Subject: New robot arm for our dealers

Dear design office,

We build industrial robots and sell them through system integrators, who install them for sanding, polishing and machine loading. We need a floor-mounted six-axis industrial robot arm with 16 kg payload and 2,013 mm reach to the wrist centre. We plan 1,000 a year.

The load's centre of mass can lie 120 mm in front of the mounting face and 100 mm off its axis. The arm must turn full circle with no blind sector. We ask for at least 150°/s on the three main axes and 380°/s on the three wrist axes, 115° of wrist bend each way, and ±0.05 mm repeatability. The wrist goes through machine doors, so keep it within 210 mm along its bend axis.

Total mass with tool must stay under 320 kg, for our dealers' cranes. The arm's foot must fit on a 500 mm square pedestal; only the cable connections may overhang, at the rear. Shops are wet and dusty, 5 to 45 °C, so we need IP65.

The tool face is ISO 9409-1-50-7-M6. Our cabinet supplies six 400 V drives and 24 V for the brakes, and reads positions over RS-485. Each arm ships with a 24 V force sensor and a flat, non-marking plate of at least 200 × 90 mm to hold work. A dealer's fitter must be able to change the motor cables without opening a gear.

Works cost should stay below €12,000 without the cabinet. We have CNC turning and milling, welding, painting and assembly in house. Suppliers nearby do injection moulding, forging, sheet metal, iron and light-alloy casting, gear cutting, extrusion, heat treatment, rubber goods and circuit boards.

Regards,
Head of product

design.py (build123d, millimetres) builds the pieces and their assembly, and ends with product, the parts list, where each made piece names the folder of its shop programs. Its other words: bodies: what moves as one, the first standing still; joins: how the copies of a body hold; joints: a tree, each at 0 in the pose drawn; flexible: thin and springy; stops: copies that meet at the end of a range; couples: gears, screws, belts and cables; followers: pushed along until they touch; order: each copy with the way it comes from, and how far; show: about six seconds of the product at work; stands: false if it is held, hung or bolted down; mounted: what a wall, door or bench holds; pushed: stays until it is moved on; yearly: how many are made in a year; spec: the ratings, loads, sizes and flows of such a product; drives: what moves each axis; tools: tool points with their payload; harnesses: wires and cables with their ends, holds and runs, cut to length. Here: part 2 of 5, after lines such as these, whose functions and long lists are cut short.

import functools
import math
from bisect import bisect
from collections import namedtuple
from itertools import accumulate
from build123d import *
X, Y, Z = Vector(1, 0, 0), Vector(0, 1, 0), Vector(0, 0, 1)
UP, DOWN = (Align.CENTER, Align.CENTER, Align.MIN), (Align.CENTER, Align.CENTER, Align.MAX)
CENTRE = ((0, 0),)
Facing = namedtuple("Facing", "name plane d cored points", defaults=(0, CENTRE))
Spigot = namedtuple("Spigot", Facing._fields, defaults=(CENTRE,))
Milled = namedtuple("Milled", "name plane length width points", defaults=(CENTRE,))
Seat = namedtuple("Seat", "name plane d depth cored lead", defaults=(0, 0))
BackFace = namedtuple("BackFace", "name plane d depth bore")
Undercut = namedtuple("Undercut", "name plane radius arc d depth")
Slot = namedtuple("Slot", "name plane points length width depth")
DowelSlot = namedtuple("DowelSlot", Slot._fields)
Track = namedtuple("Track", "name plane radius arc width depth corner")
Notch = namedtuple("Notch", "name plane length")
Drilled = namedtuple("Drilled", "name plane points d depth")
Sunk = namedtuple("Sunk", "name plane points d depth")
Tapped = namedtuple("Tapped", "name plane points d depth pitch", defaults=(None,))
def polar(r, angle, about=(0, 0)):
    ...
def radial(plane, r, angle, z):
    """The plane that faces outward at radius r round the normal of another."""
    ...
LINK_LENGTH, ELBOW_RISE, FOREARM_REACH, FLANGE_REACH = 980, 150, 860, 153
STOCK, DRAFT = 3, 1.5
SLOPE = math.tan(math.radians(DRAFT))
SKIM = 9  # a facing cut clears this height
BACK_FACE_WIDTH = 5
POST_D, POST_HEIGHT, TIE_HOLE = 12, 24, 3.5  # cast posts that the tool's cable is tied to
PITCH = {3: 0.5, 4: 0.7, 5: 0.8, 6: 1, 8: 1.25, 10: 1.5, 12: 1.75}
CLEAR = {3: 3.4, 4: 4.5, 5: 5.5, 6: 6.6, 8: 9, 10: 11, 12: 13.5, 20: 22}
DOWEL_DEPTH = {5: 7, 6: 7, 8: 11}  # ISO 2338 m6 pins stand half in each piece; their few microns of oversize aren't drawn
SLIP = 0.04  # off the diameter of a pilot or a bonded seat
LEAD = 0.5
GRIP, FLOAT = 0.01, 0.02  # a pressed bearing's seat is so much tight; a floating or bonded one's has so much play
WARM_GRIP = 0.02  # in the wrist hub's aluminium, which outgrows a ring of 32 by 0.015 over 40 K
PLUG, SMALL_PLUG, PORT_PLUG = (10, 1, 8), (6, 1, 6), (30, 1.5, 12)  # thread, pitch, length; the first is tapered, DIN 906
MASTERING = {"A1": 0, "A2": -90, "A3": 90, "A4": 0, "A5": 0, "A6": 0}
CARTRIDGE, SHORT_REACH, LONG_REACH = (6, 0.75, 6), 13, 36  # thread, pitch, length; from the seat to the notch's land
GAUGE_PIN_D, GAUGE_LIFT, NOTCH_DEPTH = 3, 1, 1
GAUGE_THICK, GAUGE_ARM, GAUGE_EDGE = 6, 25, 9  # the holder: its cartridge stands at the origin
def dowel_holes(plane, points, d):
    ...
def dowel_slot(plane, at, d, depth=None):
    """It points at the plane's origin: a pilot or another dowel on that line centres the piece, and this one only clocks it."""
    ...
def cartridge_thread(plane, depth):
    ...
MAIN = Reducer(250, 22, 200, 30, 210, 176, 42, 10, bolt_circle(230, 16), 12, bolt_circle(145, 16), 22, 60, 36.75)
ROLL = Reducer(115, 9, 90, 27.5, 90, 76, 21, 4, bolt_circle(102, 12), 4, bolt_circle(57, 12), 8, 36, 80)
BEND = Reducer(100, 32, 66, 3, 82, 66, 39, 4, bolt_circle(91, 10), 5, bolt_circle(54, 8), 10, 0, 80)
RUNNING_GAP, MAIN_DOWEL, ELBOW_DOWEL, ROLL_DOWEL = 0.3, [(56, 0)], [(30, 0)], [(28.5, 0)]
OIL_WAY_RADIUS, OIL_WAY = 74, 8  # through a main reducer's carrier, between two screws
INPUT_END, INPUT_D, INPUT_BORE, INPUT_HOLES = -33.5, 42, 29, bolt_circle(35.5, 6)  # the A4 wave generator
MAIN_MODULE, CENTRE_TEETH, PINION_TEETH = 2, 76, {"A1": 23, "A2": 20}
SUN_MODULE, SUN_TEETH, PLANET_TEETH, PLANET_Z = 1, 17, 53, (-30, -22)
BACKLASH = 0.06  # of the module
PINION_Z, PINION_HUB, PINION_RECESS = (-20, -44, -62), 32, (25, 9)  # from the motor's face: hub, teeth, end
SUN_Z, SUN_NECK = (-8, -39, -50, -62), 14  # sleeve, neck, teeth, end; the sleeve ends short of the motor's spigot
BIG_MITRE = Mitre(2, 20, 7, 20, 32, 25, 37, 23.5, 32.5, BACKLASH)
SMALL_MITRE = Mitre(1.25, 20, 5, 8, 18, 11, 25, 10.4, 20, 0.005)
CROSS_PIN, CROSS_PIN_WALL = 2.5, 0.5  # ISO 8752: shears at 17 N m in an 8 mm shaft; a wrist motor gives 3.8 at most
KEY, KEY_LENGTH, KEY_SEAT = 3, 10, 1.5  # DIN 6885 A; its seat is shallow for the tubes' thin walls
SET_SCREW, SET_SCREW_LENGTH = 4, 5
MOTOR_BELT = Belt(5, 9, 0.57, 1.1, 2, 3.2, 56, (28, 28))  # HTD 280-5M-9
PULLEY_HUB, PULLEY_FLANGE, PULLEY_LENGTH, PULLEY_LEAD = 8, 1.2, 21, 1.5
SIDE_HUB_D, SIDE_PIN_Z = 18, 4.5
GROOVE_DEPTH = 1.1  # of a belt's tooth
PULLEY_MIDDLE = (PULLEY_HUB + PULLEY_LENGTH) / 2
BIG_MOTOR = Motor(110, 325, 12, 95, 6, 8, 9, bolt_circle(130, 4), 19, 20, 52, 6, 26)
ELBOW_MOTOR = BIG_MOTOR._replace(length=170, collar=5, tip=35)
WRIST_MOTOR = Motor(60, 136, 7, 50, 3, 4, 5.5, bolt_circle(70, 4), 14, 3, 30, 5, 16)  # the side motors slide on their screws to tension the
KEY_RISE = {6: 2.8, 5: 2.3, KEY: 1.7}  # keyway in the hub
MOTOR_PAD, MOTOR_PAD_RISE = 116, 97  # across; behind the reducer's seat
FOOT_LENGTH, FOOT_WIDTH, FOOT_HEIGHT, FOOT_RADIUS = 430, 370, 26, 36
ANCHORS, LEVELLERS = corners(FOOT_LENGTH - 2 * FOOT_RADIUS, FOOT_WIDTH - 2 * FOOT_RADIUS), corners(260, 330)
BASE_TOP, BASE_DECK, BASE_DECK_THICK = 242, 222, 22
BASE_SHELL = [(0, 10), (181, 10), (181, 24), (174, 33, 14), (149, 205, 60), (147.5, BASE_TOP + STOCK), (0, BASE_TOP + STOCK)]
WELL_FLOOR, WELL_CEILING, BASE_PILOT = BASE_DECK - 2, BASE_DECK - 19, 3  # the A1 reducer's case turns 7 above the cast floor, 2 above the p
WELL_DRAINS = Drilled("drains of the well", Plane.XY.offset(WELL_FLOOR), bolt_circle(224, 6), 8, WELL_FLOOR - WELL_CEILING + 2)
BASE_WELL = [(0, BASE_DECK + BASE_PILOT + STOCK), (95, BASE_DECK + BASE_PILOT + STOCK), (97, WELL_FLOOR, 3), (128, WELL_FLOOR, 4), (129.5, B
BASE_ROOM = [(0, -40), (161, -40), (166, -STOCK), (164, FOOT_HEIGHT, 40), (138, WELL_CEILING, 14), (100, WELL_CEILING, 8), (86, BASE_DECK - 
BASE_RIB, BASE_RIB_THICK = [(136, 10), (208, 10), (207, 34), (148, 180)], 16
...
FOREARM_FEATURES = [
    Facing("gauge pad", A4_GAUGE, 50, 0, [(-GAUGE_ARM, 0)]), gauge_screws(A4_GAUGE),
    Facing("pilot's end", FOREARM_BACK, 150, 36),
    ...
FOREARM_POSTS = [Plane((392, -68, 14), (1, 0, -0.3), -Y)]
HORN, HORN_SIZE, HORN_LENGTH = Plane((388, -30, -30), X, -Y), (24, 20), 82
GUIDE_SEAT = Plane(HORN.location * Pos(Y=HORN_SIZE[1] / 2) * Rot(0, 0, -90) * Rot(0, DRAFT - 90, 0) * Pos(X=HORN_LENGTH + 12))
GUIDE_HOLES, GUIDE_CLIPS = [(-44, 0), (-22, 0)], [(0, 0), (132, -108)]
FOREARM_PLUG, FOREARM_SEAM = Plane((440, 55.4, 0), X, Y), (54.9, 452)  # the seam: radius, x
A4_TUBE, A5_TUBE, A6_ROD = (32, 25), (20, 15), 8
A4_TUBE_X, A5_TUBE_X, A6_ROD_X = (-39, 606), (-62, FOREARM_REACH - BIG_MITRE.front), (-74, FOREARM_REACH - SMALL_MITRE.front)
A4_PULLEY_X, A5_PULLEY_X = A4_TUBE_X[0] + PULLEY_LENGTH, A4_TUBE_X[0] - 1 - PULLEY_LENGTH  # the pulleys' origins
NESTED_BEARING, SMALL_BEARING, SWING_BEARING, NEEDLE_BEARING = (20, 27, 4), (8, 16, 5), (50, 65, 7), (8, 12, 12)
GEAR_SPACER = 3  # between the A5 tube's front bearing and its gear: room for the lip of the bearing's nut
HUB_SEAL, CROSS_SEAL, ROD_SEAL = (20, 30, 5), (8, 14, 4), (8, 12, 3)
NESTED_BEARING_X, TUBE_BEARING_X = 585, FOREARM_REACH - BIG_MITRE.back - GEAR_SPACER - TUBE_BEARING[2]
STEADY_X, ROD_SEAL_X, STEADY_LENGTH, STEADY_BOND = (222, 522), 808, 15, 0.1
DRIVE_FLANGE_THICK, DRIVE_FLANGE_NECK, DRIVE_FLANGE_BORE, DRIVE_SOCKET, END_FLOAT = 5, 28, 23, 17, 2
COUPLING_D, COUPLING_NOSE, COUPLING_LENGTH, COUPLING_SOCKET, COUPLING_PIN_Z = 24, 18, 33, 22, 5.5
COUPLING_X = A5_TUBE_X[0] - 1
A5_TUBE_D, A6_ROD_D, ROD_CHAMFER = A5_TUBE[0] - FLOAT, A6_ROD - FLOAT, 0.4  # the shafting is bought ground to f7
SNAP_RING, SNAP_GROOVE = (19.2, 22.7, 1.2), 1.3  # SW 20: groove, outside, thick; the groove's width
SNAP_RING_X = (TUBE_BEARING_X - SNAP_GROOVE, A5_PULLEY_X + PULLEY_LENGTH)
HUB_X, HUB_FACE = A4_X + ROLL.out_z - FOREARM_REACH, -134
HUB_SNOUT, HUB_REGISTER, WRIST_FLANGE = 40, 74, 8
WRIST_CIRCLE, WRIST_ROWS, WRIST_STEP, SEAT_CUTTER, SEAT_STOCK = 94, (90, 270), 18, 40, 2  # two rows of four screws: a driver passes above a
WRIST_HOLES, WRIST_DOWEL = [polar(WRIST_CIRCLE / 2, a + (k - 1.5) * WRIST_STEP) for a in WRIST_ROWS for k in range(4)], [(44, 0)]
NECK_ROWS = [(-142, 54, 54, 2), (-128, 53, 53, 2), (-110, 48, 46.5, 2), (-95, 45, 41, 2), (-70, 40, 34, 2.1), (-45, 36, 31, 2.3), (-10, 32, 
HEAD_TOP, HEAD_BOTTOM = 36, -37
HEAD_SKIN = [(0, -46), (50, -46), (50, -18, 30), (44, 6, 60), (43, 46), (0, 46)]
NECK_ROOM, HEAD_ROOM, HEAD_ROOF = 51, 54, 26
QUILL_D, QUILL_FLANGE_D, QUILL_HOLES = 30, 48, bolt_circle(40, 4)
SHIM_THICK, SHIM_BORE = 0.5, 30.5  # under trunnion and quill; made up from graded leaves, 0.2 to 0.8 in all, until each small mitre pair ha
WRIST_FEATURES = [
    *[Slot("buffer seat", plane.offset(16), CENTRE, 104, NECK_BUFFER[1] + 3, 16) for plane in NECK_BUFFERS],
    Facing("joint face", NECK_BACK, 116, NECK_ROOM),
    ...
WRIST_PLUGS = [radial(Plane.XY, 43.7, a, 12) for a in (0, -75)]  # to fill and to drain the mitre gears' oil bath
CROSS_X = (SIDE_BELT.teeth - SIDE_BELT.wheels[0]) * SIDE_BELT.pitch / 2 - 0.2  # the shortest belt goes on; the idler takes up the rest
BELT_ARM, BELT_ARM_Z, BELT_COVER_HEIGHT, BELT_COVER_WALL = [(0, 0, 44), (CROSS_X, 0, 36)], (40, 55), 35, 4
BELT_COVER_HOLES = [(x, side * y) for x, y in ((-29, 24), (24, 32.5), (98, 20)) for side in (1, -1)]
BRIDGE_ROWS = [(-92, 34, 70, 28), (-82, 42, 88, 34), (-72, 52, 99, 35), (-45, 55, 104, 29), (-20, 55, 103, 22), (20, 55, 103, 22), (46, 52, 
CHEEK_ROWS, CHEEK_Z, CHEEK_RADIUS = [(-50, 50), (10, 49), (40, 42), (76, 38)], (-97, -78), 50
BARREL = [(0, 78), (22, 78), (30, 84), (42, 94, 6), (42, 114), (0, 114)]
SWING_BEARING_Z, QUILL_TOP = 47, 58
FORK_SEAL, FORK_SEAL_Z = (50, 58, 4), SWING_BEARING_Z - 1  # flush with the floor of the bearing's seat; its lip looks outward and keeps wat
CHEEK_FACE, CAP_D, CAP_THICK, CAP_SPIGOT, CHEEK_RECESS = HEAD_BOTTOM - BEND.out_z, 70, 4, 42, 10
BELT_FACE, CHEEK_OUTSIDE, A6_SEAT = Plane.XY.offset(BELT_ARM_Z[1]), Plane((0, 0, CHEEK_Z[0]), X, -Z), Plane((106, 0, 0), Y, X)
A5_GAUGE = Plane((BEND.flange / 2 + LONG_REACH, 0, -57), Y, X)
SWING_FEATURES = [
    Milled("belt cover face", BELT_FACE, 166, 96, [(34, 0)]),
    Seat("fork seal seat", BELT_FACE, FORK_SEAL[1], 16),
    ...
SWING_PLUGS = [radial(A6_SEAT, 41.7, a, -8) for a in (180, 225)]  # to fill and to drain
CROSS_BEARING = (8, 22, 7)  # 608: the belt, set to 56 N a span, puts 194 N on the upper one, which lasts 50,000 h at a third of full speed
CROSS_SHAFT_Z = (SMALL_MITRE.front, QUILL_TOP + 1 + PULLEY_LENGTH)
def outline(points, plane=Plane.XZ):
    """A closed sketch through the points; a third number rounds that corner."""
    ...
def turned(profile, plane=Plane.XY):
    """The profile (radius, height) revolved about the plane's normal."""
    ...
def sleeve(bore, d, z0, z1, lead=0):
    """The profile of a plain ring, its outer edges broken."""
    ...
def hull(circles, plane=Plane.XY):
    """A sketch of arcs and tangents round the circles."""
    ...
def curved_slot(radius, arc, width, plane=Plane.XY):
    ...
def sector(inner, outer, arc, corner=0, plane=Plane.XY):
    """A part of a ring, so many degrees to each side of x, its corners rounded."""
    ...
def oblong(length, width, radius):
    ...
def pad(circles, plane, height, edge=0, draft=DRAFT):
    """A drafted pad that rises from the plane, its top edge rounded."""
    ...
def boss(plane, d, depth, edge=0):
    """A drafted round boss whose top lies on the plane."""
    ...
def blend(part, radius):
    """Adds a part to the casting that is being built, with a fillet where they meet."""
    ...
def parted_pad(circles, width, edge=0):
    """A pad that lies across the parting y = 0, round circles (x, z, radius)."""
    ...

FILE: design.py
def post(plane):
    return turned([(0, -POST_HEIGHT), (POST_D / 2 + 3, -POST_HEIGHT), (POST_D / 2, 0, 2), (0, 0)], Plane(plane.origin, plane.y_dir, plane.z_dir))


def tie_holes(posts):
    return [Drilled("tie hole", radial(plane, POST_D / 2 + 1, 90, -5), CENTRE, TIE_HOLE, POST_D + 2) for plane in posts]


def lug(x, y, radius, outward, height):
    """A screw's boss inside a cover, which runs out into the wall."""
    far = Vector(x, y) + outward.normalized() * 2.5 * radius
    return pad([(x, y, radius), (far.X, far.Y, 1.4 * radius)], Plane.XY.offset(-STOCK), height, draft=-DRAFT)


def gable(origin, normal, pull=Y, reach=160):
    """What lies beyond a cast end face, which falls away by the draft on both sides of the parting."""
    with BuildPart() as part:
        extrude(outline([(-reach, -reach * SLOPE), (0, 0), (reach, -reach * SLOPE), (reach, 30), (-reach, 30)]), reach, both=True)
    return Plane(origin, pull, normal) * part.part


def section(x, y0, y1, half, n, slope):
    """The outline across X: y0 to y1 on the parting, half to each side of it, leaning in by the draft. n: 2 an ellipse, 6 nearly square."""
    y, wide, edges = (y0 + y1) / 2, (y1 - y0) / 2, []
    lean = min(slope * half, 0.6 * wide)
    turns = [k * math.pi / 400 for k in range(401)]
    rise = [math.sin(t) ** (2 / n) if 0 < k < 400 else 0 for k, t in enumerate(turns)]
    for high in (half, -half):
        fine = [Vector(x, y + (wide - lean * r) * math.copysign(abs(math.cos(t)) ** (2 / n), math.cos(t)), high * r) for t, r in zip(turns, rise)]
        run = [0, *accumulate((b - a).length for a, b in zip(fine, fine[1:]))]
        spots = [(bisect(run, s := run[-1] * k / 12) - 1, s) for k in range(1, 12)]
        points = [fine[0], *(fine[i] + (fine[i + 1] - fine[i]) * ((s - run[i]) / (run[i + 1] - run[i])) for i, s in spots), fine[-1]]
        ways = [Vector(0, -lean, way * high).normalized() * (run[-1] / 12) for way in (1, -1)]
        edges.append(Edge.make_spline(points, ways, parameters=list(range(13)), scale=False))
    return Wire(edges)


def barrel(row, depth):
    """Rows that close an end as a barrel about Y, which thins toward its rim."""
    x, y0, y1, half, n = row
    steps = [(f, (1 - f) ** 2 * (y1 - y0) / 5) for f in (0.12, 0.2, 0.3, 0.4, 0.5, 0.6, 0.7, 0.8, 0.87, 0.93, 0.97, 0.99, 1)]
    return [(x + depth * (1 - math.sqrt(1 - f * f)), y0 + thin, y1 - thin, half * f, n) for f, thin in steps]


def even(rows):
    """Rows at even steps, on curves that pass through the given ones and never overshoot them."""
    steps = [math.hypot(b[0] - a[0], max(abs(v - u) for u, v in zip(a[1:4], b[1:4]))) for a, b in zip(rows, rows[1:])]
    rates = [[(v - u) / h for u, v in zip(a, b)] for a, b, h in zip(rows, rows[1:], steps)]
    slopes = [rates[0], *([2 * p * q / (p + q) if p * q > 0 else 0 for p, q in zip(a, b)] for a, b in zip(rates, rates[1:])), rates[-1]]
    out, count = [], min(max(round(sum(steps) / 15), 20), 40)
    for i in range(count):
        s, k = i * sum(steps) / (count - 1), 0
        while k < len(steps) - 1 and s > steps[k]:
            s, k = s - steps[k], k + 1
        t, h = s / steps[k], steps[k]
        out.append([(1 + 2 * t) * (1 - t) ** 2 * a + t * (1 - t) ** 2 * h * p + t * t * (3 - 2 * t) * b + t * t * (t - 1) * h * q
                    for a, b, p, q in zip(rows[k], rows[k + 1], slopes[k], slopes[k + 1])])
    return out


def body(rows, ends=None, plane=Plane.XY):
    """A smooth solid along X through rows (x, y0, y1, half, n). ends: the radii of the barrels that close it."""
    if ends:
        rows = [*barrel(rows[0], ends[0]), *rows[1:-1], *barrel(rows[-1], -ends[1])[::-1]]
    rows = even(rows)
    near = [(rows[max(k - 1, 0)], rows[min(k + 1, len(rows) - 1)]) for k in range(len(rows))]
    steep = [min(math.hypot(1, max(abs(b[1] - a[1]), abs(b[2] - a[2])) / (b[0] - a[0])), 4) for a, b in near]
    return Solid.make_loft([plane * section(*row, SLOPE * s) for row, s in zip(rows, steep)])


def limb(rows, wall=0):
    """A body along X that parts on y = 0, through rows (x, half height, half width, n)."""
    return body([(x, wall - high, high - wall, wide - wall, n) for x, high, wide, n in rows], plane=Plane.XZ)


def machine(features):
    """Cuts the features from the part that is being built."""
    for f in features:
        if isinstance(f, Seat):
            mouth = [(f.d / 2, -f.lead), (f.d / 2 + f.lead + 0.2, 0.2)] if f.lead else [(f.d / 2, 0.2)]
            add(turned([(0, -f.depth), (f.d / 2, -f.depth), *mouth, (0, 0.2)], f.plane), mode=Mode.SUBTRACT)
        elif isinstance(f, BackFace):
            with Locations(f.plane.offset(-f.depth)):
                Cylinder(f.d / 2, BACK_FACE_WIDTH, align=DOWN, mode=Mode.SUBTRACT)
        elif isinstance(f, Track):
            extrude(sector(f.radius - f.width / 2, f.radius + f.width / 2, f.arc, f.corner, f.plane), -f.depth, mode=Mode.SUBTRACT)
        elif isinstance(f, Undercut):
            extrude(curved_slot(f.radius, f.arc, f.d, f.plane.offset(-f.depth)), -BACK_FACE_WIDTH, mode=Mode.SUBTRACT)
        elif isinstance(f, Notch):
            vee = outline([(0, -NOTCH_DEPTH), (2 * NOTCH_DEPTH, NOTCH_DEPTH), (-2 * NOTCH_DEPTH, NOTCH_DEPTH)], Plane(f.plane.origin, f.plane.y_dir, f.plane.x_dir))
            extrude(vee, f.length / 2, both=True, mode=Mode.SUBTRACT)
        elif isinstance(f, (Slot, DowelSlot)):
            reach = (f.length - f.width) / 2
            for x, y in f.points:
                extrude(hull([(x - reach, y, f.width / 2), (x + reach, y, f.width / 2)], f.plane), -f.depth, mode=Mode.SUBTRACT)
        else:
            with Locations(*[f.plane.location * Pos(*p) for p in f.points]):
                if isinstance(f, (Facing, Spigot)):
                    add(turned(sleeve(f.cored, f.d, 0, SKIM)), mode=Mode.SUBTRACT)
                elif isinstance(f, Milled):
                    Box(f.length, f.width, SKIM, align=UP, mode=Mode.SUBTRACT)
                elif isinstance(f, Tapped):
                    pitch = f.pitch or PITCH[f.d]
                    core, end = (f.d - pitch) / 2, -f.depth - 2 * pitch
                    add(turned([(0, end), (core, end), (core, -f.depth), (f.d / 2, -f.depth), (f.d / 2, 1), (0, 1)]), mode=Mode.SUBTRACT)
                else:
                    add(turned(sleeve(0, f.d, -f.depth, 1)), mode=Mode.SUBTRACT)


def ports(plugs, wall, plug=PLUG):
    """The threads of plugs, which pass the wall."""
    return [Tapped("plug", plane, CENTRE, plug[0], wall + 3, plug[1]) for plane in plugs]


def pin_holes(d, *heights):
    """Holes for cross pins, through a shaft or hub along Z."""
    return [Drilled("cross pins", Plane((d / 2, 0, 0), Z, X), [(z, 0) for z in heights], CROSS_PIN, d + 0.5)]


def key_seat(d, z, side=X):
    return Slot("key seat", Plane(side * d / 2 + Z * z, Z, side), CENTRE, KEY_LENGTH, KEY, KEY_SEAT)


def half_tooth(module, teeth, r, backlash=BACKLASH):
    """Half the angle, in degrees, of an involute tooth of 20 degrees at radius r."""
    pressure, pitch_radius = math.radians(20), module * teeth / 2
    here = math.acos(min(pitch_radius * math.cos(pressure) / r, 1))
    return math.degrees((math.pi / 2 - backlash) / teeth + math.tan(pressure) - pressure - math.tan(here) + here)


def spur(module, teeth, z):
    """The sketch of a spur gear at height z, with a tooth on +X."""
    root, tip = module * (teeth / 2 - 1.25), module * (teeth / 2 + 1)
    foot = max(root, module * teeth / 2 * math.cos(math.radians(20)))
    flank = [(r, half_tooth(module, teeth, r)) for r in (foot, (3 * foot + 2 * tip) / 5, tip)]
    with BuildSketch(Plane.XY.offset(z)) as sketch:
        with BuildLine():
            for a in (360 * k / teeth for k in range(teeth)):
                for side in (-1, 1):
                    ThreePointArc(*[polar(r, a + side * half) for r, half in flank])
                    if foot > root:
                        Line(polar(root, a + side * flank[0][1]), polar(foot, a + side * flank[0][1]))
                CenterArc((0, 0), tip, a - flank[2][1], 2 * flank[2][1])
                CenterArc((0, 0), root, a + flank[0][1], 360 / teeth - 2 * flank[0][1])
        make_face()
    return sketch.sketch


# ---- Castings. Each has its skin, the room that its cores leave, and its machining.

@functools.cache
def base_skin():
    with BuildPart() as skin:
        revolve(outline(BASE_SHELL), Axis.Z)
        blend(extrude(sector(100, COLLAR_RADIUS, COLLAR_ARC, 10, TRACK.offset(STOCK)), COLLAR_SOLE.origin.Z - BASE_TOP - STOCK, taper=-DRAFT, mode=Mode.PRIVATE), 6)
        blend(pad(oblong(130, BOX_PAD[0], 8), Plane((BOX_FACE.origin.X + 57, 0, -STOCK), X, Z), BOX_PAD[1] + STOCK), 3)
        blend(pad(oblong(FOOT_LENGTH, FOOT_WIDTH, FOOT_RADIUS), Plane.XY.offset(-STOCK), FOOT_HEIGHT + STOCK, 4), 3)
        revolve(outline(BASE_WELL), Axis.Z, mode=Mode.SUBTRACT)
        cored = TRACK_WIDTH / 2 - STOCK
        extrude(sector(TRACK_RADIUS - cored, TRACK_RADIUS + cored, TRACK_ARC - 1, TRACK_CORNER, TRACK.offset(STOCK)), -TRACK_DEPTH, taper=DRAFT, mode=Mode.SUBTRACT)
        for x, y in ANCHORS:
            rib = Plane((0, 0, 0), (x, y, 0), Z)
            loft([hull(oblong(2 * r - 2 * BASE_RIB[0][0] + 16, thick, 3), Plane(rib.from_local_coords((BASE_RIB[0][0] - 8, 0, z)), rib.x_dir, Z))
                  for (r, z), thick in zip(BASE_RIB[1:], (BASE_RIB_THICK + 2, BASE_RIB_THICK, BASE_RIB_THICK / 2))], ruled=True)
            fillet(skin.edges(Select.NEW), 2.5)
    return skin.part


def base_room():
    with BuildPart() as room:
        revolve(outline(BASE_ROOM), Axis.Z)
        under = outline([(118, WELL_CEILING + 2), (125, COLLAR_SOLE.origin.Z, 6), (160, COLLAR_SOLE.origin.Z - 16), (160, WELL_CEILING + 2)])  # metal under the track
        revolve(Rot(0, 0, 180 - COLLAR_ARC) * under, Axis.Z, 2 * COLLAR_ARC, mode=Mode.SUBTRACT)
        add(pad(oblong(120, BOX_PAD[0] - 26, 12), Plane((BOX_FACE.origin.X + 74, 0, FOOT_HEIGHT + 2), X, Z), COLLAR_SOLE.origin.Z - FOOT_HEIGHT - 6, 6))
    return room.part


BASE_PORTS = [*ports([BASE_DRAIN], PLUG[2]), Drilled("oil way", BASE_DRAIN, CENTRE, OIL_WAY, BASE_DRAIN.origin.X - OIL_WAY_RADIUS - 1)]


def make_base():
    with BuildPart() as base:
        add(base_skin())
        add(base_room(), mode=Mode.SUBTRACT)
        machine([WELL_DRAINS, *BASE_FEATURES, *BASE_PORTS])
    return base.part


BOX_PARTING = Plane((0, 0, BOX_DEPTH + STOCK), X, -Z)


def box_walls(wall):
    grown = 2 * (BOX_DEPTH * SLOPE - wall)
    return oblong(BOX_LENGTH + grown, BOX_WIDTH + grown, BOX_RADIUS - wall)


def box_skin():
    with BuildPart() as skin:
        add(pad(oblong(LID_LENGTH, LID_WIDTH, LID_RADIUS), BOX_PARTING, BOX_RIM + STOCK))
        add(pad(box_walls(0), BOX_PARTING, BOX_DEPTH + 2 * STOCK, 6))
        fillet(skin.faces().filter_by(Axis.Z).sort_by(Axis.Z)[1].inner_wires()[0].edges(), 3)
    return skin.part


def box_room():
    return pad(box_walls(BOX_WALL), BOX_PARTING, BOX_DEPTH + STOCK - BOX_FLOOR, 4)


def make_connector_box():
    with BuildPart() as box:
        add(box_skin())
        add(box_room(), mode=Mode.SUBTRACT)
        machine(BOX_FEATURES + BOX_BLIND_THREADS)
    return box.part


@functools.cache
def column_skin():
    low, near, far = A1_SEAT.origin.Z, RING_FRONT.offset(-RING_FACE), A2_SEAT.offset(-RING_DEPTH)
    motor = A1_MOTOR_FACE.origin
    with BuildPart() as drum:
        with Locations((0, 0, low - 10)):
            Cylinder(RING_RADIUS, DRUM_HEIGHT + 20, align=UP)
        add(gable((0, 0, low + DRUM_HEIGHT), Z), mode=Mode.SUBTRACT)
        fillet(drum.edges().filter_by(GeomType.ELLIPSE), 10)
        add(gable((0, 0, low - 2 - RING_RADIUS * SLOPE), -Z), mode=Mode.SUBTRACT)
    with BuildPart() as collar:  # round the harness way of A1
        with Locations((0, 0, low + CHAMBER_DEPTH)):
            Cylinder(HARNESS_WAY / 2 + 12, 50, align=UP)
        add(gable((0, 0, motor.Z - 8), Z), mode=Mode.SUBTRACT)
    with BuildPart() as stop_boss:
        with Locations((*STOP_PIN_AT, low - 10)):
            Cylinder(STOP_PIN_D - 2, 70, align=UP)
        add([gable((*STOP_PIN_AT, low + 52), Z), gable((*STOP_PIN_AT, low - STOCK), -Z)], mode=Mode.SUBTRACT)
    with BuildPart() as pedestal:
        add(pad(PEDESTAL, far, PEDESTAL_DEPTH, 8))
        add(mirror(pad(PEDESTAL, far, RING_FACE, 4), Plane.XZ, mode=Mode.PRIVATE))
    with BuildPart() as platform:  # of the A1 motor
        for side, depth in ((Y, motor.Y + MOTOR_PAD / 2), (-Y, 12)):
            add(pad(oblong(MOTOR_PAD + 8, 48, 6), Plane((motor.X, 0, motor.Z - 18), X, side), depth))
    with BuildPart() as stop_block:
        top = A2_SEAT.offset(STOP_BLOCK_HEIGHT)
        (a, b), (d, c) = [[(*tuple(top.to_local_coords(seat.from_local_coords((x, side * (STOP_BLOCK_HEIGHT - BUFFER_RISE)))))[:2], 3) for x in (-BUFFER_D / 2, BUFFER_D / 2 + 5)]
                          for seat, side in zip(SHOULDER_BUFFERS, (1, -1))]
        extrude(outline([a, b, (-108, -190, 10), c, d], top), -STOP_BLOCK_HEIGHT - RING_DEPTH, taper=-DRAFT)
    with BuildPart() as skin:
        add(drum.part)
        blend(pedestal.part, 6)
        blend(platform.part, 6)
        add([collar.part, stop_boss.part, stop_block.part, post(COLUMN_POSTS[0])])
        add(parted_pad([(x + 8 - A1_GAUGE_RADIUS, z + A1_GAUGE.origin.Z - 5, r) for x, z, r in oblong(42, 15, 3)], 26))  # ear of the A1 cartridge
        add(turned([(0, RING_FACE), (RING_RADIUS - 1, RING_FACE, 4), (RING_RADIUS, 0), (RING_RADIUS - 2, -RING_DEPTH - STOCK), (0, -RING_DEPTH - STOCK)], near))
        for side, depth in ((Y, A2_MOTOR_FACE.origin.Y + STOCK), (-Y, 12)):
            add(pad(oblong(MOTOR_PAD, MOTOR_PAD, 10), Plane((A2_MOTOR_FACE.origin.X, 0, A2_MOTOR_FACE.origin.Z), X, side), depth))
    return skin.part


COLUMN_PORTS = [*ports(COLUMN_PLUGS, 20), cartridge_thread(A1_GAUGE, 14), *tie_holes(COLUMN_POSTS), *[Tapped("buffer screw", seat, CENTRE, 8, 20) for seat in SHOULDER_BUFFERS]]


def make_column():
    with BuildPart() as column:
        add(column_skin())
        for seat in (A1_SEAT, A2_SEAT):
            add(turned(GEAR_CHAMBER, seat), mode=Mode.SUBTRACT)
        machine(COLUMN_FEATURES + COLUMN_PORTS)
    return column.part


def dome(wall):
    """The shoulder cover's skin, or its room inside the wall."""
    radius, height = DOME_RADIUS - wall, DOME_HEIGHT - wall
    with BuildPart() as part:
        revolve(outline([(0, -STOCK), (radius, -STOCK), (radius - 6, height - 10, DOME_ROUND - wall), (40, height, 200), (0, height)]), Axis.Z)
        split(bisect_by=Plane((DOME_EDGE + wall, 0, -STOCK), Y, (1, 0, -SLOPE)))
    return part.part


def dome_room():
    with BuildPart() as room:
        add(dome(DOME_WALL))
        for x, y in DOME_HOLES:
            add(lug(x, y, 11.5, Vector(x, y), DOME_HEIGHT), mode=Mode.SUBTRACT)
        add(pad(oblong(16, DOME_NOTCH[1], 4), Plane((DOME_EDGE + 2, DOME_NOTCH[0], -STOCK), X, Z), DOME_NOTCH[2] + STOCK))
    return room.part


SHOULDER_COVER_FEATURES = [
    Milled("rim", Plane((0, 0, 0), X, -Z), DOME_RADIUS - DOME_EDGE + 10, 2 * DOME_RADIUS + 10, [((DOME_RADIUS + DOME_EDGE) / 2, 0)]),
    Drilled("screws", Plane((0, 0, 0), X, -Z), [(x, -y) for x, y in DOME_HOLES], CLEAR[5], DOME_FOOT + 1),
    Sunk("screw wells", Plane.XY.offset(DOME_HEIGHT), DOME_HOLES, 16, DOME_HEIGHT - DOME_FOOT),
]


def make_shoulder_cover():
    with BuildPart() as cover:
        add(dome(0))
        add(dome_room(), mode=Mode.SUBTRACT)
        machine(SHOULDER_COVER_FEATURES)
    return cover.part


def link_body(wall):
    last = len(LINK_ROWS) - 1
    rows = [(x + wall * ((k == 0) - (k == last)), y0 + wall, y1 - wall, half - wall, LINK_FULL) for k, (x, y0, y1, half) in enumerate(LINK_ROWS)]
    return body(rows, [r - wall for r in LINK_ENDS])


@functools.cache
def link_skin():
    with BuildPart() as skin:
        add(link_body(0))
        Box(3 * LINK_LENGTH, LINK_LENGTH, LINK_FLATS, mode=Mode.INTERSECT)
        for plane, d in [*[(plane.offset(HUB_PILOT), unit.out_d + 16) for plane, unit, _ in LINK_HUBS], *[(w.plane, w.d) for w in LINK_WINDOWS]]:
            add(boss(plane.offset(2 * STOCK), d, WINDOW_RIM + 15) - gable(plane.offset(STOCK + d / 4 * SLOPE).origin, plane.z_dir, Z))
        for plane in STOP_LUGS:
            blend(boss(plane.offset(STOCK), STOP_LUG_D, 53, 5), 5)
        blend(boss(A3_NOTCH.offset(2 * STOCK), NOTCH_BOSS_D, 30) - gable(A3_NOTCH.offset(STOCK).origin, Y, Z), 6)
        add([post(plane) for plane in LINK_POSTS])
    return skin.part

@functools.cache
def link_room():
    with BuildPart() as room:
        add(link_body(LINK_WALL))
        add([boss(Plane(plane.offset(-HUB_THICK - 2).origin, X, -Y), unit.out_d, 24) for plane, unit, _ in LINK_HUBS], mode=Mode.SUBTRACT)
        add([boss(Plane(w.plane.offset(-WINDOW_RIM).origin, X, Y), w.d - 2, WINDOW_RIM) for w in LINK_WINDOWS], mode=Mode.SUBTRACT)
        add([boss(plane, 22, 22) for plane in LINK_CLIPS], mode=Mode.SUBTRACT)
        add([boss(plane.offset(STOCK - LINK_WALL), LUG_POCKET_D, LUG_POCKET_DEPTH, LUG_POCKET_EDGE) for plane in STOP_LUGS])
        add([turned(sleeve(0, w.bore, -WINDOW_RIM - 10, 20), w.plane) for w in LINK_WINDOWS])
        add(turned([(0, 24), (TUBE_BORE / 2, 24), (TUBE_BORE / 2, -16), (TUBE_BORE / 2 + 12, -28), (0, -28)], LINK_HUBS[0][0]))
    return room.part


LINK_PORTS = [*tie_holes(LINK_POSTS), Drilled("drain", LINK_DRAIN, CENTRE, 5, LINK_WALL + 3)]


def make_link_arm():
    with BuildPart() as link:
        add(link_skin())
        add(link_room(), mode=Mode.SUBTRACT)
        machine(LINK_FEATURES + LINK_PORTS)
    return link.part


@functools.cache
def arm_skin():
    far, near = A3_SEAT.offset(-ELBOW_DEPTH), Plane((0, 0, -ELBOW_RISE), X, Y)
    with BuildPart() as neck:
        add(pad(ELBOW_NECK, far, ELBOW_NECK_DEPTH, 12))
        add(mirror(pad(ELBOW_NECK, far, ELBOW_FACE, 3), Plane.XZ, mode=Mode.PRIVATE))
    with BuildPart() as skin:
        add(limb(ARM_ROWS))
        blend(neck.part, 6)
        add(parted_pad(SEAM_PAD, SEAM_PAD_WIDTH, 2))
        add([gable((ARM_REAR - STOCK - 3, 0, 0), -X), gable((ARM_FRONT + STOCK + 2, 0, 0), X)], mode=Mode.SUBTRACT)
        add(turned([(0, ELBOW_FACE), (ELBOW_RADIUS - 1, ELBOW_FACE, 3), (ELBOW_RADIUS, 0), (ELBOW_RADIUS - 2, -ELBOW_DEPTH - STOCK), (0, -ELBOW_DEPTH - STOCK)], near))
        add(pad(oblong(MOTOR_PAD, MOTOR_PAD, 10), near, A3_MOTOR_FACE.origin.Y + STOCK))
        for x, y in HOLDER_HOLES[:2]:
            add(pad([(0.75 * x, 0.75 * y, HOLDER_BOSS / 2 + 1), (x, y, HOLDER_BOSS / 2)], far, ELBOW_DEPTH + STOCK))
        for at in HOLDER_HOLES[2:]:
            blend(boss(Plane(A3_SEAT.location * Pos(*at, STOCK)), HOLDER_BOSS, 36), 3)
        add(parted_pad([(x + FORK_PAD[0], z + FORK_PAD[1] + 10, r) for x, z, r in oblong(26, 20, 3)], 44, 2))
        add(pad(oblong(36, 38, 8), Plane(A3_GAUGE.location * Pos(-GAUGE_ARM - 8, 0, -ELBOW_DEPTH)), ELBOW_DEPTH + STOCK))
        for plane in ARM_POSTS:
            blend(post(plane), 3)
    return skin.part


@functools.cache
def arm_room():
    with BuildPart() as room:
        add(limb(ARM_ROWS, ARM_WALL))
        split(bisect_by=Plane.YZ.offset(BULKHEAD[1]))
        split(bisect_by=Plane.YZ.offset(ARM_FRONT - ARM_FLANGE), keep=Keep.BOTTOM)
        add(turned(sleeve(0, SHAFT_WAY, ARM_REAR, ARM_FRONT + 10), Plane.YZ))
        add([boss(Plane(A3_SEAT.location * Pos(*at, -40) * Rot(180, 0, 0)), HOLDER_BOSS - 4, 30, 4) for at in HOLDER_HOLES[2:]], mode=Mode.SUBTRACT)
        with BuildSketch(Plane.YZ.offset(BULKHEAD[0] - 2)):
            SlotOverall(*BELT_ROOM)
        extrude(amount=ARM_REAR - BULKHEAD[0] - 10)
    return room.part


def elbow_room():
    with BuildPart() as room:
        add(turned(ELBOW_CHAMBER, A3_SEAT))
        for x, y in ELBOW_MOTOR.holes:  # bosses keep the motor's threads out of the oil
            add(boss(Plane(A3_SEAT.location * Pos(x, y, -56)), 20, 12), mode=Mode.SUBTRACT)
    return room.part


ARM_PORTS = ports(ARM_PLUGS, 25) + ports(BELT_PORTS, 16, PORT_PLUG) + tie_holes(ARM_POSTS) + [Tapped("clip screw", FORK_CLIP, CENTRE, 6, 9.5)]


def make_arm_housing():
    with BuildPart() as arm:
        add(arm_skin())
        add([arm_room(), elbow_room()], mode=Mode.SUBTRACT)
        machine(ARM_FEATURES + ARM_PORTS)
    return arm.part


def stop_bracket_casting():
    top = Plane.XY.offset(STOP_POST_HEIGHT)
    (a, b), (d, c) = [[(*tuple(seat.from_local_coords((x, side * (STOP_POST_HEIGHT - ELBOW_BUFFER_RISE))))[:2], 3) for x in (-BUFFER_D / 2 - back, BUFFER_D / 2)]
                      for seat, side, back in zip(ELBOW_BUFFERS, (1, -1), (3, 6))]
    with BuildPart() as bracket:
        extrude(outline(HOLDER_PLATE, Plane.XY.offset(-STOCK)), HOLDER_THICK + STOCK, taper=DRAFT)
        blend(extrude(outline([a, b, (268, 100, 10), (336, 112, 6), (336, 142, 4), c, d, (270, 126, 6)], top), HOLDER_SEAT - STOP_POST_HEIGHT, taper=-DRAFT, mode=Mode.PRIVATE), 3)
    return bracket.part


HOLDER_PORTS = [Tapped("buffer screw", seat, CENTRE, 8, 20) for seat in ELBOW_BUFFERS]


def make_stop_bracket():
    with BuildPart() as bracket:
        add(stop_bracket_casting())
        machine(HOLDER_FEATURES + HOLDER_PORTS)
    return bracket.part


def motor_flange_casting():
    _, high, wide, _ = ARM_ROWS[0]
    with BuildPart() as flange:
        add(pad(oblong(2 * wide, 2 * high, 34), Plane.XY.offset(-STOCK), MOTOR_FLANGE_THICK + 2 * STOCK))
        blend(pad(oblong(LANTERN_SQUARE + 3, LANTERN_SQUARE + 3, 8), Plane.XY, LANTERN + STOCK), 2.5)
        revolve(outline([(0, -STOCK), (TAIL_CORED / 2, -STOCK), (TAIL_CORED / 2 + 0.5, TAIL_SEAT), (LANTERN_BORE / 2, TAIL_SEAT + 8), (LANTERN_BORE / 2 + 1.5, LANTERN + STOCK), (0, LANTERN + STOCK)]),
                Axis.Z, mode=Mode.SUBTRACT)
    return flange.part


def make_motor_flange():
    with BuildPart() as flange:
        add(motor_flange_casting())
        machine(MOTOR_FLANGE_FEATURES)
    return flange.part


def forearm_skin():
    with BuildPart() as skin:
        with BuildSketch(Plane.XZ):
            with BuildLine():
                flank = Spline(*[(x, r) for r, x in FOREARM_SKIN])
                Polyline(flank @ 1, (FOREARM_SKIN[-1][1], 0), (FOREARM_SKIN[0][1], 0), flank @ 0)
            make_face()
        revolve(axis=Axis.X)
        r, x = FOREARM_SEAM
        add(turned([(r + 2, x - 4), (r + 2, x + 4), (r - 1, x)], Plane.YZ), mode=Mode.SUBTRACT)
        add(parted_pad(SEAM_PAD, SEAM_PAD_WIDTH, 2))
        add(pad(oblong(18, 36, 6), Plane(A4_GAUGE.location * Pos(-GAUGE_ARM, 0, -16)), 16 + STOCK))
        add([gable(FOREARM_BACK.offset(STOCK + 1).origin, -X), gable(A4_SEAT.offset(STOCK + 1).origin, X)], mode=Mode.SUBTRACT)
        blend(post(FOREARM_POSTS[0]), 3)
        blend(pad(oblong(*HORN_SIZE, 5), HORN, HORN_LENGTH, 2), 3)
    return skin.part


FOREARM_PORTS = ports([FOREARM_PLUG], 7) + tie_holes(FOREARM_POSTS) + [Tapped("guide screws", GUIDE_SEAT, GUIDE_HOLES, 6, HORN_SIZE[1] + 1)]


def make_forearm():
    with BuildPart() as forearm:
        add(forearm_skin())
        add(turned(FOREARM_ROOM, Plane.YZ), mode=Mode.SUBTRACT)
        machine(FOREARM_FEATURES + FOREARM_PORTS)
    return forearm.part


@functools.cache
def wrist_skin():
    with BuildPart() as head:
        revolve(outline(HEAD_SKIN), Axis.Z)
        add([gable((0, 0, HEAD_TOP + STOCK), Z), gable((0, 0, HEAD_BOTTOM - STOCK - 1), -Z)], mode=Mode.SUBTRACT)
    with BuildPart() as skin:
        add(limb(NECK_ROWS))
        add(gable((HUB_FACE - STOCK - 1, 0, 0), -X), mode=Mode.SUBTRACT)
        blend(head.part, 12)
    return skin.part


def wrist_room():
    with BuildPart() as room:
        revolve(outline([(0, -48), (HEAD_ROOM / 2, -48), (HEAD_ROOM / 2, -27), (37, -20, 5), (36, HEAD_ROOF, 6), (0, HEAD_ROOF)]), Axis.Z)
        add(turned([(0, HUB_FACE - 10), (NECK_ROOM / 2, HUB_FACE - 10), (NECK_ROOM / 2, -10, 5), (0, -10)], Plane.YZ))
    return room.part


def wrist_scallops():
    with BuildPart() as scallops:
        for x, y in WRIST_HOLES:
            extrude(hull([(x, y, 5.5), (1.3 * x, 1.3 * y, 7.5)], Plane.YZ.offset(HUB_FACE + WRIST_FLANGE + SEAT_STOCK)), 54)
    return scallops.part


WRIST_PORTS = ports(WRIST_PLUGS, 8)


def make_wrist_body():
    with BuildPart() as wrist:
        add(wrist_skin())
        add([wrist_room(), wrist_scallops()], mode=Mode.SUBTRACT)
        machine(WRIST_FEATURES + WRIST_PORTS)
    return wrist.part


@functools.cache
def swing_casting():
    with BuildPart() as belt_arm:
        extrude(hull(BELT_ARM, Plane.XY.offset(BELT_ARM_Z[0] - 2)), 24)
        add([gable((0, 0, BELT_ARM_Z[0]), -Z), gable((0, 0, BELT_ARM_Z[1] + STOCK), Z)], mode=Mode.SUBTRACT)
    with BuildPart() as nose:
        add(turned(BARREL, Plane.YZ))
        add(gable(A6_SEAT.offset(STOCK).origin, X), mode=Mode.SUBTRACT)
    with BuildPart() as output_pad:
        with Locations((0, 0, CHEEK_FACE)):
            Cylinder(BEND.out_d / 2 + 1, 16)
        add(gable((0, 0, CHEEK_FACE + STOCK), Z), mode=Mode.SUBTRACT)
    with BuildPart() as swing:
        add(body([(*row, 2.2) for row in BRIDGE_ROWS], plane=Plane.ZX))
        blend(body([(x, *CHEEK_Z, half, 4) for x, half in CHEEK_ROWS], (CHEEK_RADIUS, 30), Plane.XZ), 3)
        for part in (belt_arm, nose, output_pad):
            add(part.part)
    return swing.part


SWING_PORTS = [*ports(SWING_PLUGS, 5, SMALL_PLUG), *[Drilled("oil way", plane, CENTRE, 4, 28) for plane in SWING_PLUGS],
               cartridge_thread(A5_GAUGE, 8), Drilled("gauge pin's way", A5_GAUGE, CENTRE, GAUGE_PIN_D + 1, LONG_REACH)]


def make_swing_housing():
    with BuildPart() as swing:
        add(swing_casting())
        machine(SWING_FEATURES + SWING_PORTS)
    return swing.part


def belt_hood(wall):
    return pad([(x, y, r - wall) for x, y, r in BELT_ARM], Plane.XY.offset(-STOCK), BELT_COVER_HEIGHT + STOCK - wall, 8 - wall)


def belt_room():
    with BuildPart() as room:
        add(belt_hood(BELT_COVER_WALL))
        add([lug(x, y, 5, Vector(x - min(max(x, 0), CROSS_X), y), BELT_COVER_HEIGHT) for x, y in BELT_COVER_HOLES], mode=Mode.SUBTRACT)
    return room.part


BELT_COVER_SINK = 12
BELT_COVER_FEATURES = [
    Milled("rim", Plane((0, 0, 0), X, -Z), 166, 96, [(34, 0)]),
    Drilled("screws", Plane((0, 0, 0), X, -Z), BELT_COVER_HOLES, CLEAR[4], BELT_COVER_HEIGHT - BELT_COVER_SINK + 1),
    Sunk("screw heads", Plane.XY.offset(BELT_COVER_HEIGHT), BELT_COVER_HOLES, 8, BELT_COVER_SINK),
]


def make_belt_cover():
    with BuildPart() as cover:
        add(belt_hood(0))
        add(belt_room(), mode=Mode.SUBTRACT)
        machine(BELT_COVER_FEATURES)
    return cover.part



def lathe_piece(profile, features=()):
    with BuildPart() as piece:
        revolve(outline(profile), Axis.Z)
        machine(features)
    return piece.part


def keyway(bore, key):
    return outline([(0, -key / 2), (bore / 2 + KEY_RISE[key], -key / 2), (bore / 2 + KEY_RISE[key], key / 2), (0, key / 2)], Plane.XY)


def set_screw_hole(bore, hub, z):
    return [Tapped("set screw", radial(Plane.XY, hub / 2, 0, z), CENTRE, SET_SCREW, (hub - bore) / 2 + 2)]


def key_slot(d, key, z0, z1, wall):
    """A slot through a sleeve's wall, open at its end z0, for a motor's key."""
    return [Slot("key slot", Plane((d / 2, 0, z0), Z * (z1 - z0), X), [((abs(z1 - z0) - key) / 2, 0)], abs(z1 - z0) + key, key, wall + 1.5)]


CABLE_TUBE = [(TUBE_BORE / 2 + 1, TUBE_END), (TUBE_D / 2 - 0.8, TUBE_END), ((TUBE_D - SLIP) / 2, TUBE_END + 2), ((TUBE_D - SLIP) / 2, MAIN.out_z - TUBE_COLLAR[1]),
              (TUBE_COLLAR[0] / 2, MAIN.out_z - TUBE_COLLAR[1]), (TUBE_COLLAR[0] / 2, MAIN.out_z), (TUBE_BORE / 2 + 1, MAIN.out_z), (TUBE_BORE / 2, MAIN.out_z - 1), (TUBE_BORE / 2, TUBE_END + 1)]


def make_cable_tube():
    return lathe_piece(CABLE_TUBE)


# The harness turns on acetal, not on the tube's steel.
LINER_BORE, LINER_ENDS = TUBE_BORE - 5, (TUBE_END - 3, MAIN.out_z)
CABLE_LINER = [(LINER_BORE / 2 + 2.5, LINER_ENDS[0]), (TUBE_D / 2 - 1, LINER_ENDS[0]), (TUBE_D / 2 - 1, TUBE_END), (TUBE_BORE / 2 + 0.04, TUBE_END), (TUBE_BORE / 2 + 0.04, TUBE_END + 20),
               (TUBE_BORE / 2 - 0.1, TUBE_END + 21), (TUBE_BORE / 2 - 0.1, LINER_ENDS[1]), (LINER_BORE / 2 + 1.5, LINER_ENDS[1]), (LINER_BORE / 2, LINER_ENDS[1] - 4), (LINER_BORE / 2, LINER_ENDS[0] + 4)]


def make_cable_liner():
    return lathe_piece(CABLE_LINER)


STOP_PIN = [*sleeve(CLEAR[6], STOP_PIN_D - 0.1, *STOP_PIN_Z, 1)[:-1], (5.5, STOP_PIN_Z[1]), (5.5, STOP_PIN_SEAT), (CLEAR[6] / 2, STOP_PIN_SEAT)]


def make_stop_pin():
    return lathe_piece(STOP_PIN)


def pinion_blank(axis):
    (hub, face, end), bore, tip = PINION_Z, BIG_MOTOR.shaft / 2, MAIN_MODULE * (PINION_TEETH[axis] / 2 + 1)
    recess, floor = PINION_RECESS[0] / 2, end + PINION_RECESS[1]
    return [(recess, end), (tip, end), (tip, face), (PINION_HUB / 2 + 1, face), (PINION_HUB / 2, face + 1), (PINION_HUB / 2, hub), (bore + LEAD, hub), (bore, hub - LEAD), (bore, floor), (recess, floor)]


def pinion(axis):
    with BuildPart() as gear:
        revolve(outline(pinion_blank(axis)), Axis.Z)
        extrude(spur(MAIN_MODULE, PINION_TEETH[axis], 0), PINION_Z[2] - 1, mode=Mode.INTERSECT)
        extrude(keyway(BIG_MOTOR.shaft, BIG_MOTOR.key), PINION_Z[2], mode=Mode.SUBTRACT)
    return gear.part


def make_a1_pinion():
    return pinion("A1")


def make_a2_pinion():
    return pinion("A2")


SUN_TIP = SUN_MODULE * (SUN_TEETH / 2 + 1)
SUN_CHAMFER = 6.5  # on the sleeve's shoulder, where the hob runs out
SUN_BLANK = [(CLEAR[6] / 2, SUN_Z[3]), (SUN_TIP, SUN_Z[3]), (SUN_TIP, SUN_Z[2]), (SUN_NECK / 2, SUN_Z[2]), (SUN_NECK / 2, SUN_Z[1]),
             (PINION_HUB / 2 - SUN_CHAMFER, SUN_Z[1]), (PINION_HUB / 2, SUN_Z[1] + SUN_CHAMFER), (PINION_HUB / 2, SUN_Z[0]),
             (ELBOW_MOTOR.shaft / 2 + LEAD, SUN_Z[0]), (ELBOW_MOTOR.shaft / 2, SUN_Z[0] - LEAD), (ELBOW_MOTOR.shaft / 2, -ELBOW_MOTOR.tip), (CLEAR[6] / 2, -ELBOW_MOTOR.tip)]
SUN_FEATURES = key_slot(PINION_HUB, ELBOW_MOTOR.key, SUN_Z[0], 1 - ELBOW_MOTOR.tip, (PINION_HUB - ELBOW_MOTOR.shaft) / 2)


def make_a3_pinion():
    with BuildPart() as sun:
        revolve(outline(SUN_BLANK), Axis.Z)
        split(bisect_by=Plane.XY.offset(SUN_Z[2]))
        extrude(spur(SUN_MODULE, SUN_TEETH, SUN_Z[3]), SUN_Z[2] - SUN_Z[3])
        Cylinder(CLEAR[6] / 2, -SUN_Z[3], align=DOWN, mode=Mode.SUBTRACT)
        machine(SUN_FEATURES)
    return sun.part


A4_JOURNAL_END = BULKHEAD[0] + SHAFT_BEARING[2]
A4_KEY, A5_KEY = key_seat(SHAFT_BEARING[0], A4_PULLEY_X - PULLEY_HUB), key_seat(A5_TUBE[0], A5_PULLEY_X + PULLEY_MIDDLE)
DRIVE_KEYS = [key_seat(DRIVE_FLANGE_NECK, A4_TUBE_X[1] - 7, side) for side in (X, -X)]
A4_FEATURES = [A4_KEY, *[Slot("key slot", Plane(side * A4_TUBE[0] / 2 + Z * A4_TUBE_X[1] / 2, Z, side), [(A4_TUBE_X[1] / 2, 0)], 2 * (DRIVE_SOCKET - 3), KEY + SLIP, 3) for side in (X, -X)]]
A5_PIN_HOLES = pin_holes(A5_TUBE[0], FOREARM_REACH - BIG_MITRE.pin_z)
A6_PIN_HOLES = pin_holes(A6_ROD, COUPLING_X - COUPLING_PIN_Z, FOREARM_REACH - SMALL_MITRE.pin_z)
CROSS_PIN_HOLES = pin_holes(A6_ROD, SMALL_MITRE.pin_z, QUILL_TOP + 1 + SIDE_PIN_Z)
CROSS_SHAFT = sleeve(0, A6_ROD_D, *CROSS_SHAFT_Z, ROD_CHAMFER)


def a4_tube():
    """At the rear: the pulley's seat and a journal. In front: a socket for the drive flange, and the seat of the A5 tube's middle bearing."""
    (rear, front), outer, inner = A4_TUBE_X, A4_TUBE[0] / 2, A4_TUBE[1] / 2
    pulley, journal, socket, seat = (SHAFT_BEARING[0] - SLIP) / 2, (SHAFT_BEARING[0] + GRIP) / 2, DRIVE_FLANGE_NECK / 2, (NESTED_BEARING[1] - GRIP) / 2
    return [(inner, rear), (pulley - LEAD, rear), (pulley, rear + LEAD), (pulley, BULKHEAD[0]), (journal, BULKHEAD[0] + LEAD), (journal, A4_JOURNAL_END), (outer, A4_JOURNAL_END), (outer, front),
            (socket + LEAD, front), (socket, front - LEAD), (socket, front - DRIVE_SOCKET + LEAD), (seat, front - DRIVE_SOCKET), (seat, NESTED_BEARING_X), (inner, NESTED_BEARING_X)]


def make_a4_shaft():
    return lathe_piece(a4_tube(), A4_FEATURES)


def make_a5_shaft():
    (rear, front), (_, seat, depth) = A5_TUBE_X, SMALL_BEARING
    with BuildPart() as shaft:
        revolve(outline(sleeve(A5_TUBE[1] - FLOAT, A5_TUBE_D, rear, front, ROD_CHAMFER)), Axis.Z)
        for x in SNAP_RING_X:
            revolve(outline(sleeve(*SNAP_RING[:2], x, x + SNAP_GROOVE)), Axis.Z, mode=Mode.SUBTRACT)
        machine([Seat("bearing", Plane.XY.offset(front), seat - GRIP, depth), A5_KEY, *A5_PIN_HOLES])
    return shaft.part


def make_a6_shaft():
    """Its first bearing lies 300 from the motor: this free length bends to the motor's run-out with a few newtons."""
    return lathe_piece(sleeve(0, A6_ROD_D, *A6_ROD_X, ROD_CHAMFER), A6_PIN_HOLES)


def make_cross_shaft():
    return lathe_piece(CROSS_SHAFT, CROSS_PIN_HOLES)


# The drive flange is screwed to the wave generator. Its neck slides in the A4 tube on two greased keys.
DRIVE_FACE, DRIVE_END, DRIVE_NECK = A4_X + INPUT_END, A4_TUBE_X[1] - DRIVE_SOCKET + END_FLOAT, (DRIVE_FLANGE_NECK - SLIP) / 2
DRIVE_FLANGE = [(DRIVE_FLANGE_BORE / 2, DRIVE_END), (DRIVE_NECK - LEAD, DRIVE_END), (DRIVE_NECK, DRIVE_END + LEAD), (DRIVE_NECK, DRIVE_FACE - DRIVE_FLANGE_THICK),
                (INPUT_D / 2, DRIVE_FACE - DRIVE_FLANGE_THICK), (INPUT_D / 2, DRIVE_FACE),
                ((INPUT_BORE - SLIP) / 2, DRIVE_FACE), ((INPUT_BORE - SLIP) / 2, DRIVE_FACE + 2.5), (INPUT_BORE / 2 - LEAD, DRIVE_FACE + 3), (DRIVE_FLANGE_BORE / 2, DRIVE_FACE + 3)]
DRIVE_FLANGE_FEATURES = [Drilled("screws", Plane.XY.offset(DRIVE_FACE), INPUT_HOLES, CLEAR[3], DRIVE_FLANGE_THICK), *DRIVE_KEYS]


def make_drive_flange():
    return lathe_piece(DRIVE_FLANGE, DRIVE_FLANGE_FEATURES)


# Bonded into the A5 tube on a mandrel, a steady carries one of the rod's needle bearings, or its oil seal.
STEADY_FLOOR, STEADY_SEAT = STEADY_LENGTH - NEEDLE_BEARING[2] - LEAD, NEEDLE_BEARING[1] / 2 - GRIP  # N6: the seat rounds the drawn cup
ROD_STEADY = [*sleeve(A6_ROD + 2, A5_TUBE[1] - 2 * STEADY_BOND, 0, STEADY_LENGTH, 0.3)[:-1], (STEADY_SEAT + 0.3, STEADY_LENGTH), (STEADY_SEAT, STEADY_LENGTH - 0.3),
              (STEADY_SEAT, STEADY_FLOOR), (A6_ROD / 2 + 1, STEADY_FLOOR)]


def make_rod_steady():
    return lathe_piece(ROD_STEADY)


# Pinned to the rod, it slides on the motor's greased key.
COUPLING_FLOOR = COUPLING_LENGTH - COUPLING_SOCKET
COUPLING = [(A6_ROD / 2, 0), (COUPLING_NOSE / 2, 0), (COUPLING_NOSE / 2, COUPLING_FLOOR - 3), (COUPLING_D / 2, COUPLING_FLOOR), (COUPLING_D / 2, COUPLING_LENGTH), (WRIST_MOTOR.shaft / 2 + LEAD, COUPLING_LENGTH),
            (WRIST_MOTOR.shaft / 2, COUPLING_LENGTH - LEAD), (WRIST_MOTOR.shaft / 2, COUPLING_FLOOR), (A6_ROD / 2, COUPLING_FLOOR)]
COUPLING_FEATURES = key_slot(COUPLING_D, WRIST_MOTOR.key, COUPLING_LENGTH, COUPLING_FLOOR + 2, (COUPLING_D - WRIST_MOTOR.shaft) / 2) + pin_holes(COUPLING_NOSE, COUPLING_PIN_Z)


def make_coupling():
    return lathe_piece(COUPLING, COUPLING_FEATURES)


def pulley_radius(belt, teeth):
    return teeth * belt.pitch / (2 * math.pi) - belt.land


def pulley_grooves(belt, teeth, z):
    with BuildSketch(Plane.XY.offset(z)) as grooves:
        with PolarLocations(pulley_radius(belt, teeth), teeth):
            SlotOverall(2 * GROOVE_DEPTH * belt.tooth, belt.groove)
    return grooves.sketch


MOTOR_PULLEY_HUB = 30
MOTOR_PULLEY = [(WRIST_MOTOR.shaft / 2, 0), (MOTOR_PULLEY_HUB / 2, 0), (MOTOR_PULLEY_HUB / 2, PULLEY_HUB),
                *sleeve(WRIST_MOTOR.shaft, 2 * pulley_radius(MOTOR_BELT, MOTOR_BELT.wheels[1]), PULLEY_HUB, PULLEY_LENGTH, PULLEY_LEAD)[1:]]
MOTOR_PULLEY_FEATURES = set_screw_hole(WRIST_MOTOR.shaft, MOTOR_PULLEY_HUB, PULLEY_HUB / 2)

def make_motor_pulley():
    with BuildPart() as pulley:
        revolve(outline(MOTOR_PULLEY), Axis.Z)
        extrude(pulley_grooves(MOTOR_BELT, MOTOR_BELT.wheels[1], 0), PULLEY_LENGTH, mode=Mode.SUBTRACT)
        extrude(keyway(WRIST_MOTOR.shaft, WRIST_MOTOR.key), PULLEY_LENGTH, mode=Mode.SUBTRACT)
        machine(MOTOR_PULLEY_FEATURES)
    return pulley.part


HUB_SHOULDER = TUBE_BEARING_X - FOREARM_REACH
NUT_SEAT = HUB_SHOULDER + TUBE_BEARING[2]  # the outer ring stands proud of the hub's nose, so that the nut bears on it alone
HUB_SKIRT, HUB_NOSE, HUB_RIM = HUB_X - ROLL.out_z + ROLL.thick + 1, NUT_SEAT - 0.5, HUB_X - HUB_PILOT
SKIRT_BORE, SKIRT_DEPTH = 110.4, 4  # the skirt turns round the heads of the reducer's screws
HUB_SEAT, HUB_SEAL_X = (TUBE_BEARING[1] - WARM_GRIP) / 2, HUB_SHOULDER - 3 - HUB_SEAL[2]
NOSE_PITCH, NOSE_THREAD, NOSE_RELIEF, NOSE_RELIEF_D = 1.5, 13, 4, 37.7  # M40x1.5
WRIST_HUB = [(19, HUB_X), (ROLL.out_d / 2, HUB_X), (ROLL.out_d / 2, HUB_RIM + 0.3), (ROLL.out_d / 2 + 0.3, HUB_RIM), (51, HUB_RIM), (SKIRT_BORE / 2, HUB_SKIRT + SKIRT_DEPTH), (SKIRT_BORE / 2, HUB_SKIRT), (ROLL.flange / 2, HUB_SKIRT), (ROLL.flange / 2, HUB_SKIRT + 5),
             (53.5, HUB_FACE), ((HUB_REGISTER - SLIP) / 2, HUB_FACE), ((HUB_REGISTER - SLIP) / 2, HUB_FACE + 2.5), (HUB_REGISTER / 2 - LEAD, HUB_FACE + 3), (HUB_SNOUT / 2 + 2, HUB_FACE + 3), (HUB_SNOUT / 2, HUB_FACE + 5),
             *[(d / 2, HUB_NOSE - NOSE_THREAD - back) for d, back in ((HUB_SNOUT, NOSE_RELIEF), (NOSE_RELIEF_D, NOSE_RELIEF), (NOSE_RELIEF_D, 0), (HUB_SNOUT, 0))],
             (HUB_SNOUT / 2, HUB_NOSE - 1), (HUB_SNOUT / 2 - 1, HUB_NOSE), (HUB_SEAT + LEAD, HUB_NOSE), (HUB_SEAT, HUB_NOSE - LEAD), (HUB_SEAT, HUB_SHOULDER),
             (HUB_SEAL[1] / 2, HUB_SHOULDER), (HUB_SEAL[1] / 2, HUB_SEAL_X), (12.5, HUB_SEAL_X), (12.5, HUB_X + 2), (19, HUB_X + 2)]
HUB_BACK = Plane((0, 0, HUB_X), X, -Z)
HUB_NOTCH = Notch("A4 notch", radial(Plane.XY, ROLL.flange / 2, 270 - MASTERING["A4"], A4_GAUGE.origin.X - FOREARM_REACH), 16)
WRIST_HUB_FEATURES = [Drilled("A4 output screws", HUB_BACK, ROLL.out_holes, CLEAR[4], HUB_FACE + 3 - HUB_X), Tapped("wrist screws", HUB_BACK.offset(HUB_PILOT), WRIST_HOLES, 5, HUB_FACE + 2 - HUB_RIM),
                      dowel_slot(HUB_BACK, ROLL_DOWEL[0], 5), HUB_NOTCH, dowel_holes(Plane.XY.offset(HUB_FACE), WRIST_DOWEL, 5)]


def make_wrist_hub():
    with BuildPart() as hub:
        add(lathe_piece(WRIST_HUB, WRIST_HUB_FEATURES))
        with Locations((*WRIST_DOWEL[0], HUB_FACE - DOWEL_DEPTH[5])):  # the drill's point under the dowel
            Cone(0, 2.4, 1.45, align=DOWN, mode=Mode.SUBTRACT)
    return hub.part


# The nut goes on the A5 tube before the gear. It draws the bearing into the hub and clamps its outer ring against the shoulder, with 20 N m and thread locker.
NUT_D, NUT_BORE, NUT_FLATS, NUT_RELIEF, NUT_ENDS = 48, 29, 46, 3, (NUT_SEAT - 12, NUT_SEAT + GEAR_SPACER - 0.5)
NUT_FEATURES = [Milled("spanner flat", radial(Plane.XY, NUT_FLATS / 2, a, sum(NUT_ENDS) / 2), 20, 24) for a in (0, 180)]


def nut_profile(thread=HUB_SNOUT):
    (mouth, face), relief = NUT_ENDS, HUB_SNOUT / 2 + 0.25
    return [(relief, mouth), *sleeve(NUT_BORE, NUT_D, mouth, face, LEAD)[1:], (NUT_BORE / 2, NUT_SEAT), (relief, NUT_SEAT), (relief, NUT_SEAT - NUT_RELIEF),
            (thread / 2, NUT_SEAT - NUT_RELIEF), (thread / 2, mouth + relief - thread / 2)]


def make_bearing_nut():
    return lathe_piece(nut_profile(), NUT_FEATURES)


SPACER_RING = sleeve(A5_TUBE[0] + 0.1, BIG_MITRE.step, 0, GEAR_SPACER)


def make_spacer_ring():
    return lathe_piece(SPACER_RING)


CROSS_SEAL_Z = SMALL_MITRE.back + CROSS_BEARING[2] + 1 + CROSS_SEAL[2]


def quill_profile(outer):
    """A steel sleeve with a bearing's seat in each end, whose shoulder touches only the outer ring, and a seal's between oil and belt."""
    low, seat, depth, spigot, seal = SMALL_MITRE.back, (CROSS_BEARING[1] - GRIP) / 2, CROSS_BEARING[2], (QUILL_D - SLIP) / 2, CROSS_SEAL[1] / 2
    shoulder = CROSS_BEARING[1] / 2 - 1.5
    return [(seat + 0.3, low), (spigot - LEAD, low), (spigot, low + LEAD), (spigot, outer[0][1]), *outer, (seat + 0.3, QUILL_TOP), (seat, QUILL_TOP - 0.3), (seat, QUILL_TOP - depth),
            (shoulder, QUILL_TOP - depth), (shoulder, QUILL_TOP - depth - 1), (seal - 1, QUILL_TOP - depth - 1), (seal - 1, CROSS_SEAL_Z), (seal, CROSS_SEAL_Z),
            (seal, low + depth + 1), (shoulder, low + depth + 1), (shoulder, low + depth), (seat, low + depth), (seat, low + 0.3)]


TRUNNION_LIP, TRUNNION_JOURNAL, SEAL_TRACK = SWING_BEARING_Z + SWING_BEARING[2], (SWING_BEARING[0] + GRIP) / 2, (FORK_SEAL[0] - SLIP) / 2
TRUNNION_FOOT, QUILL_FOOT = HEAD_TOP + SHIM_THICK, BELT_ARM_Z[1] + SHIM_THICK
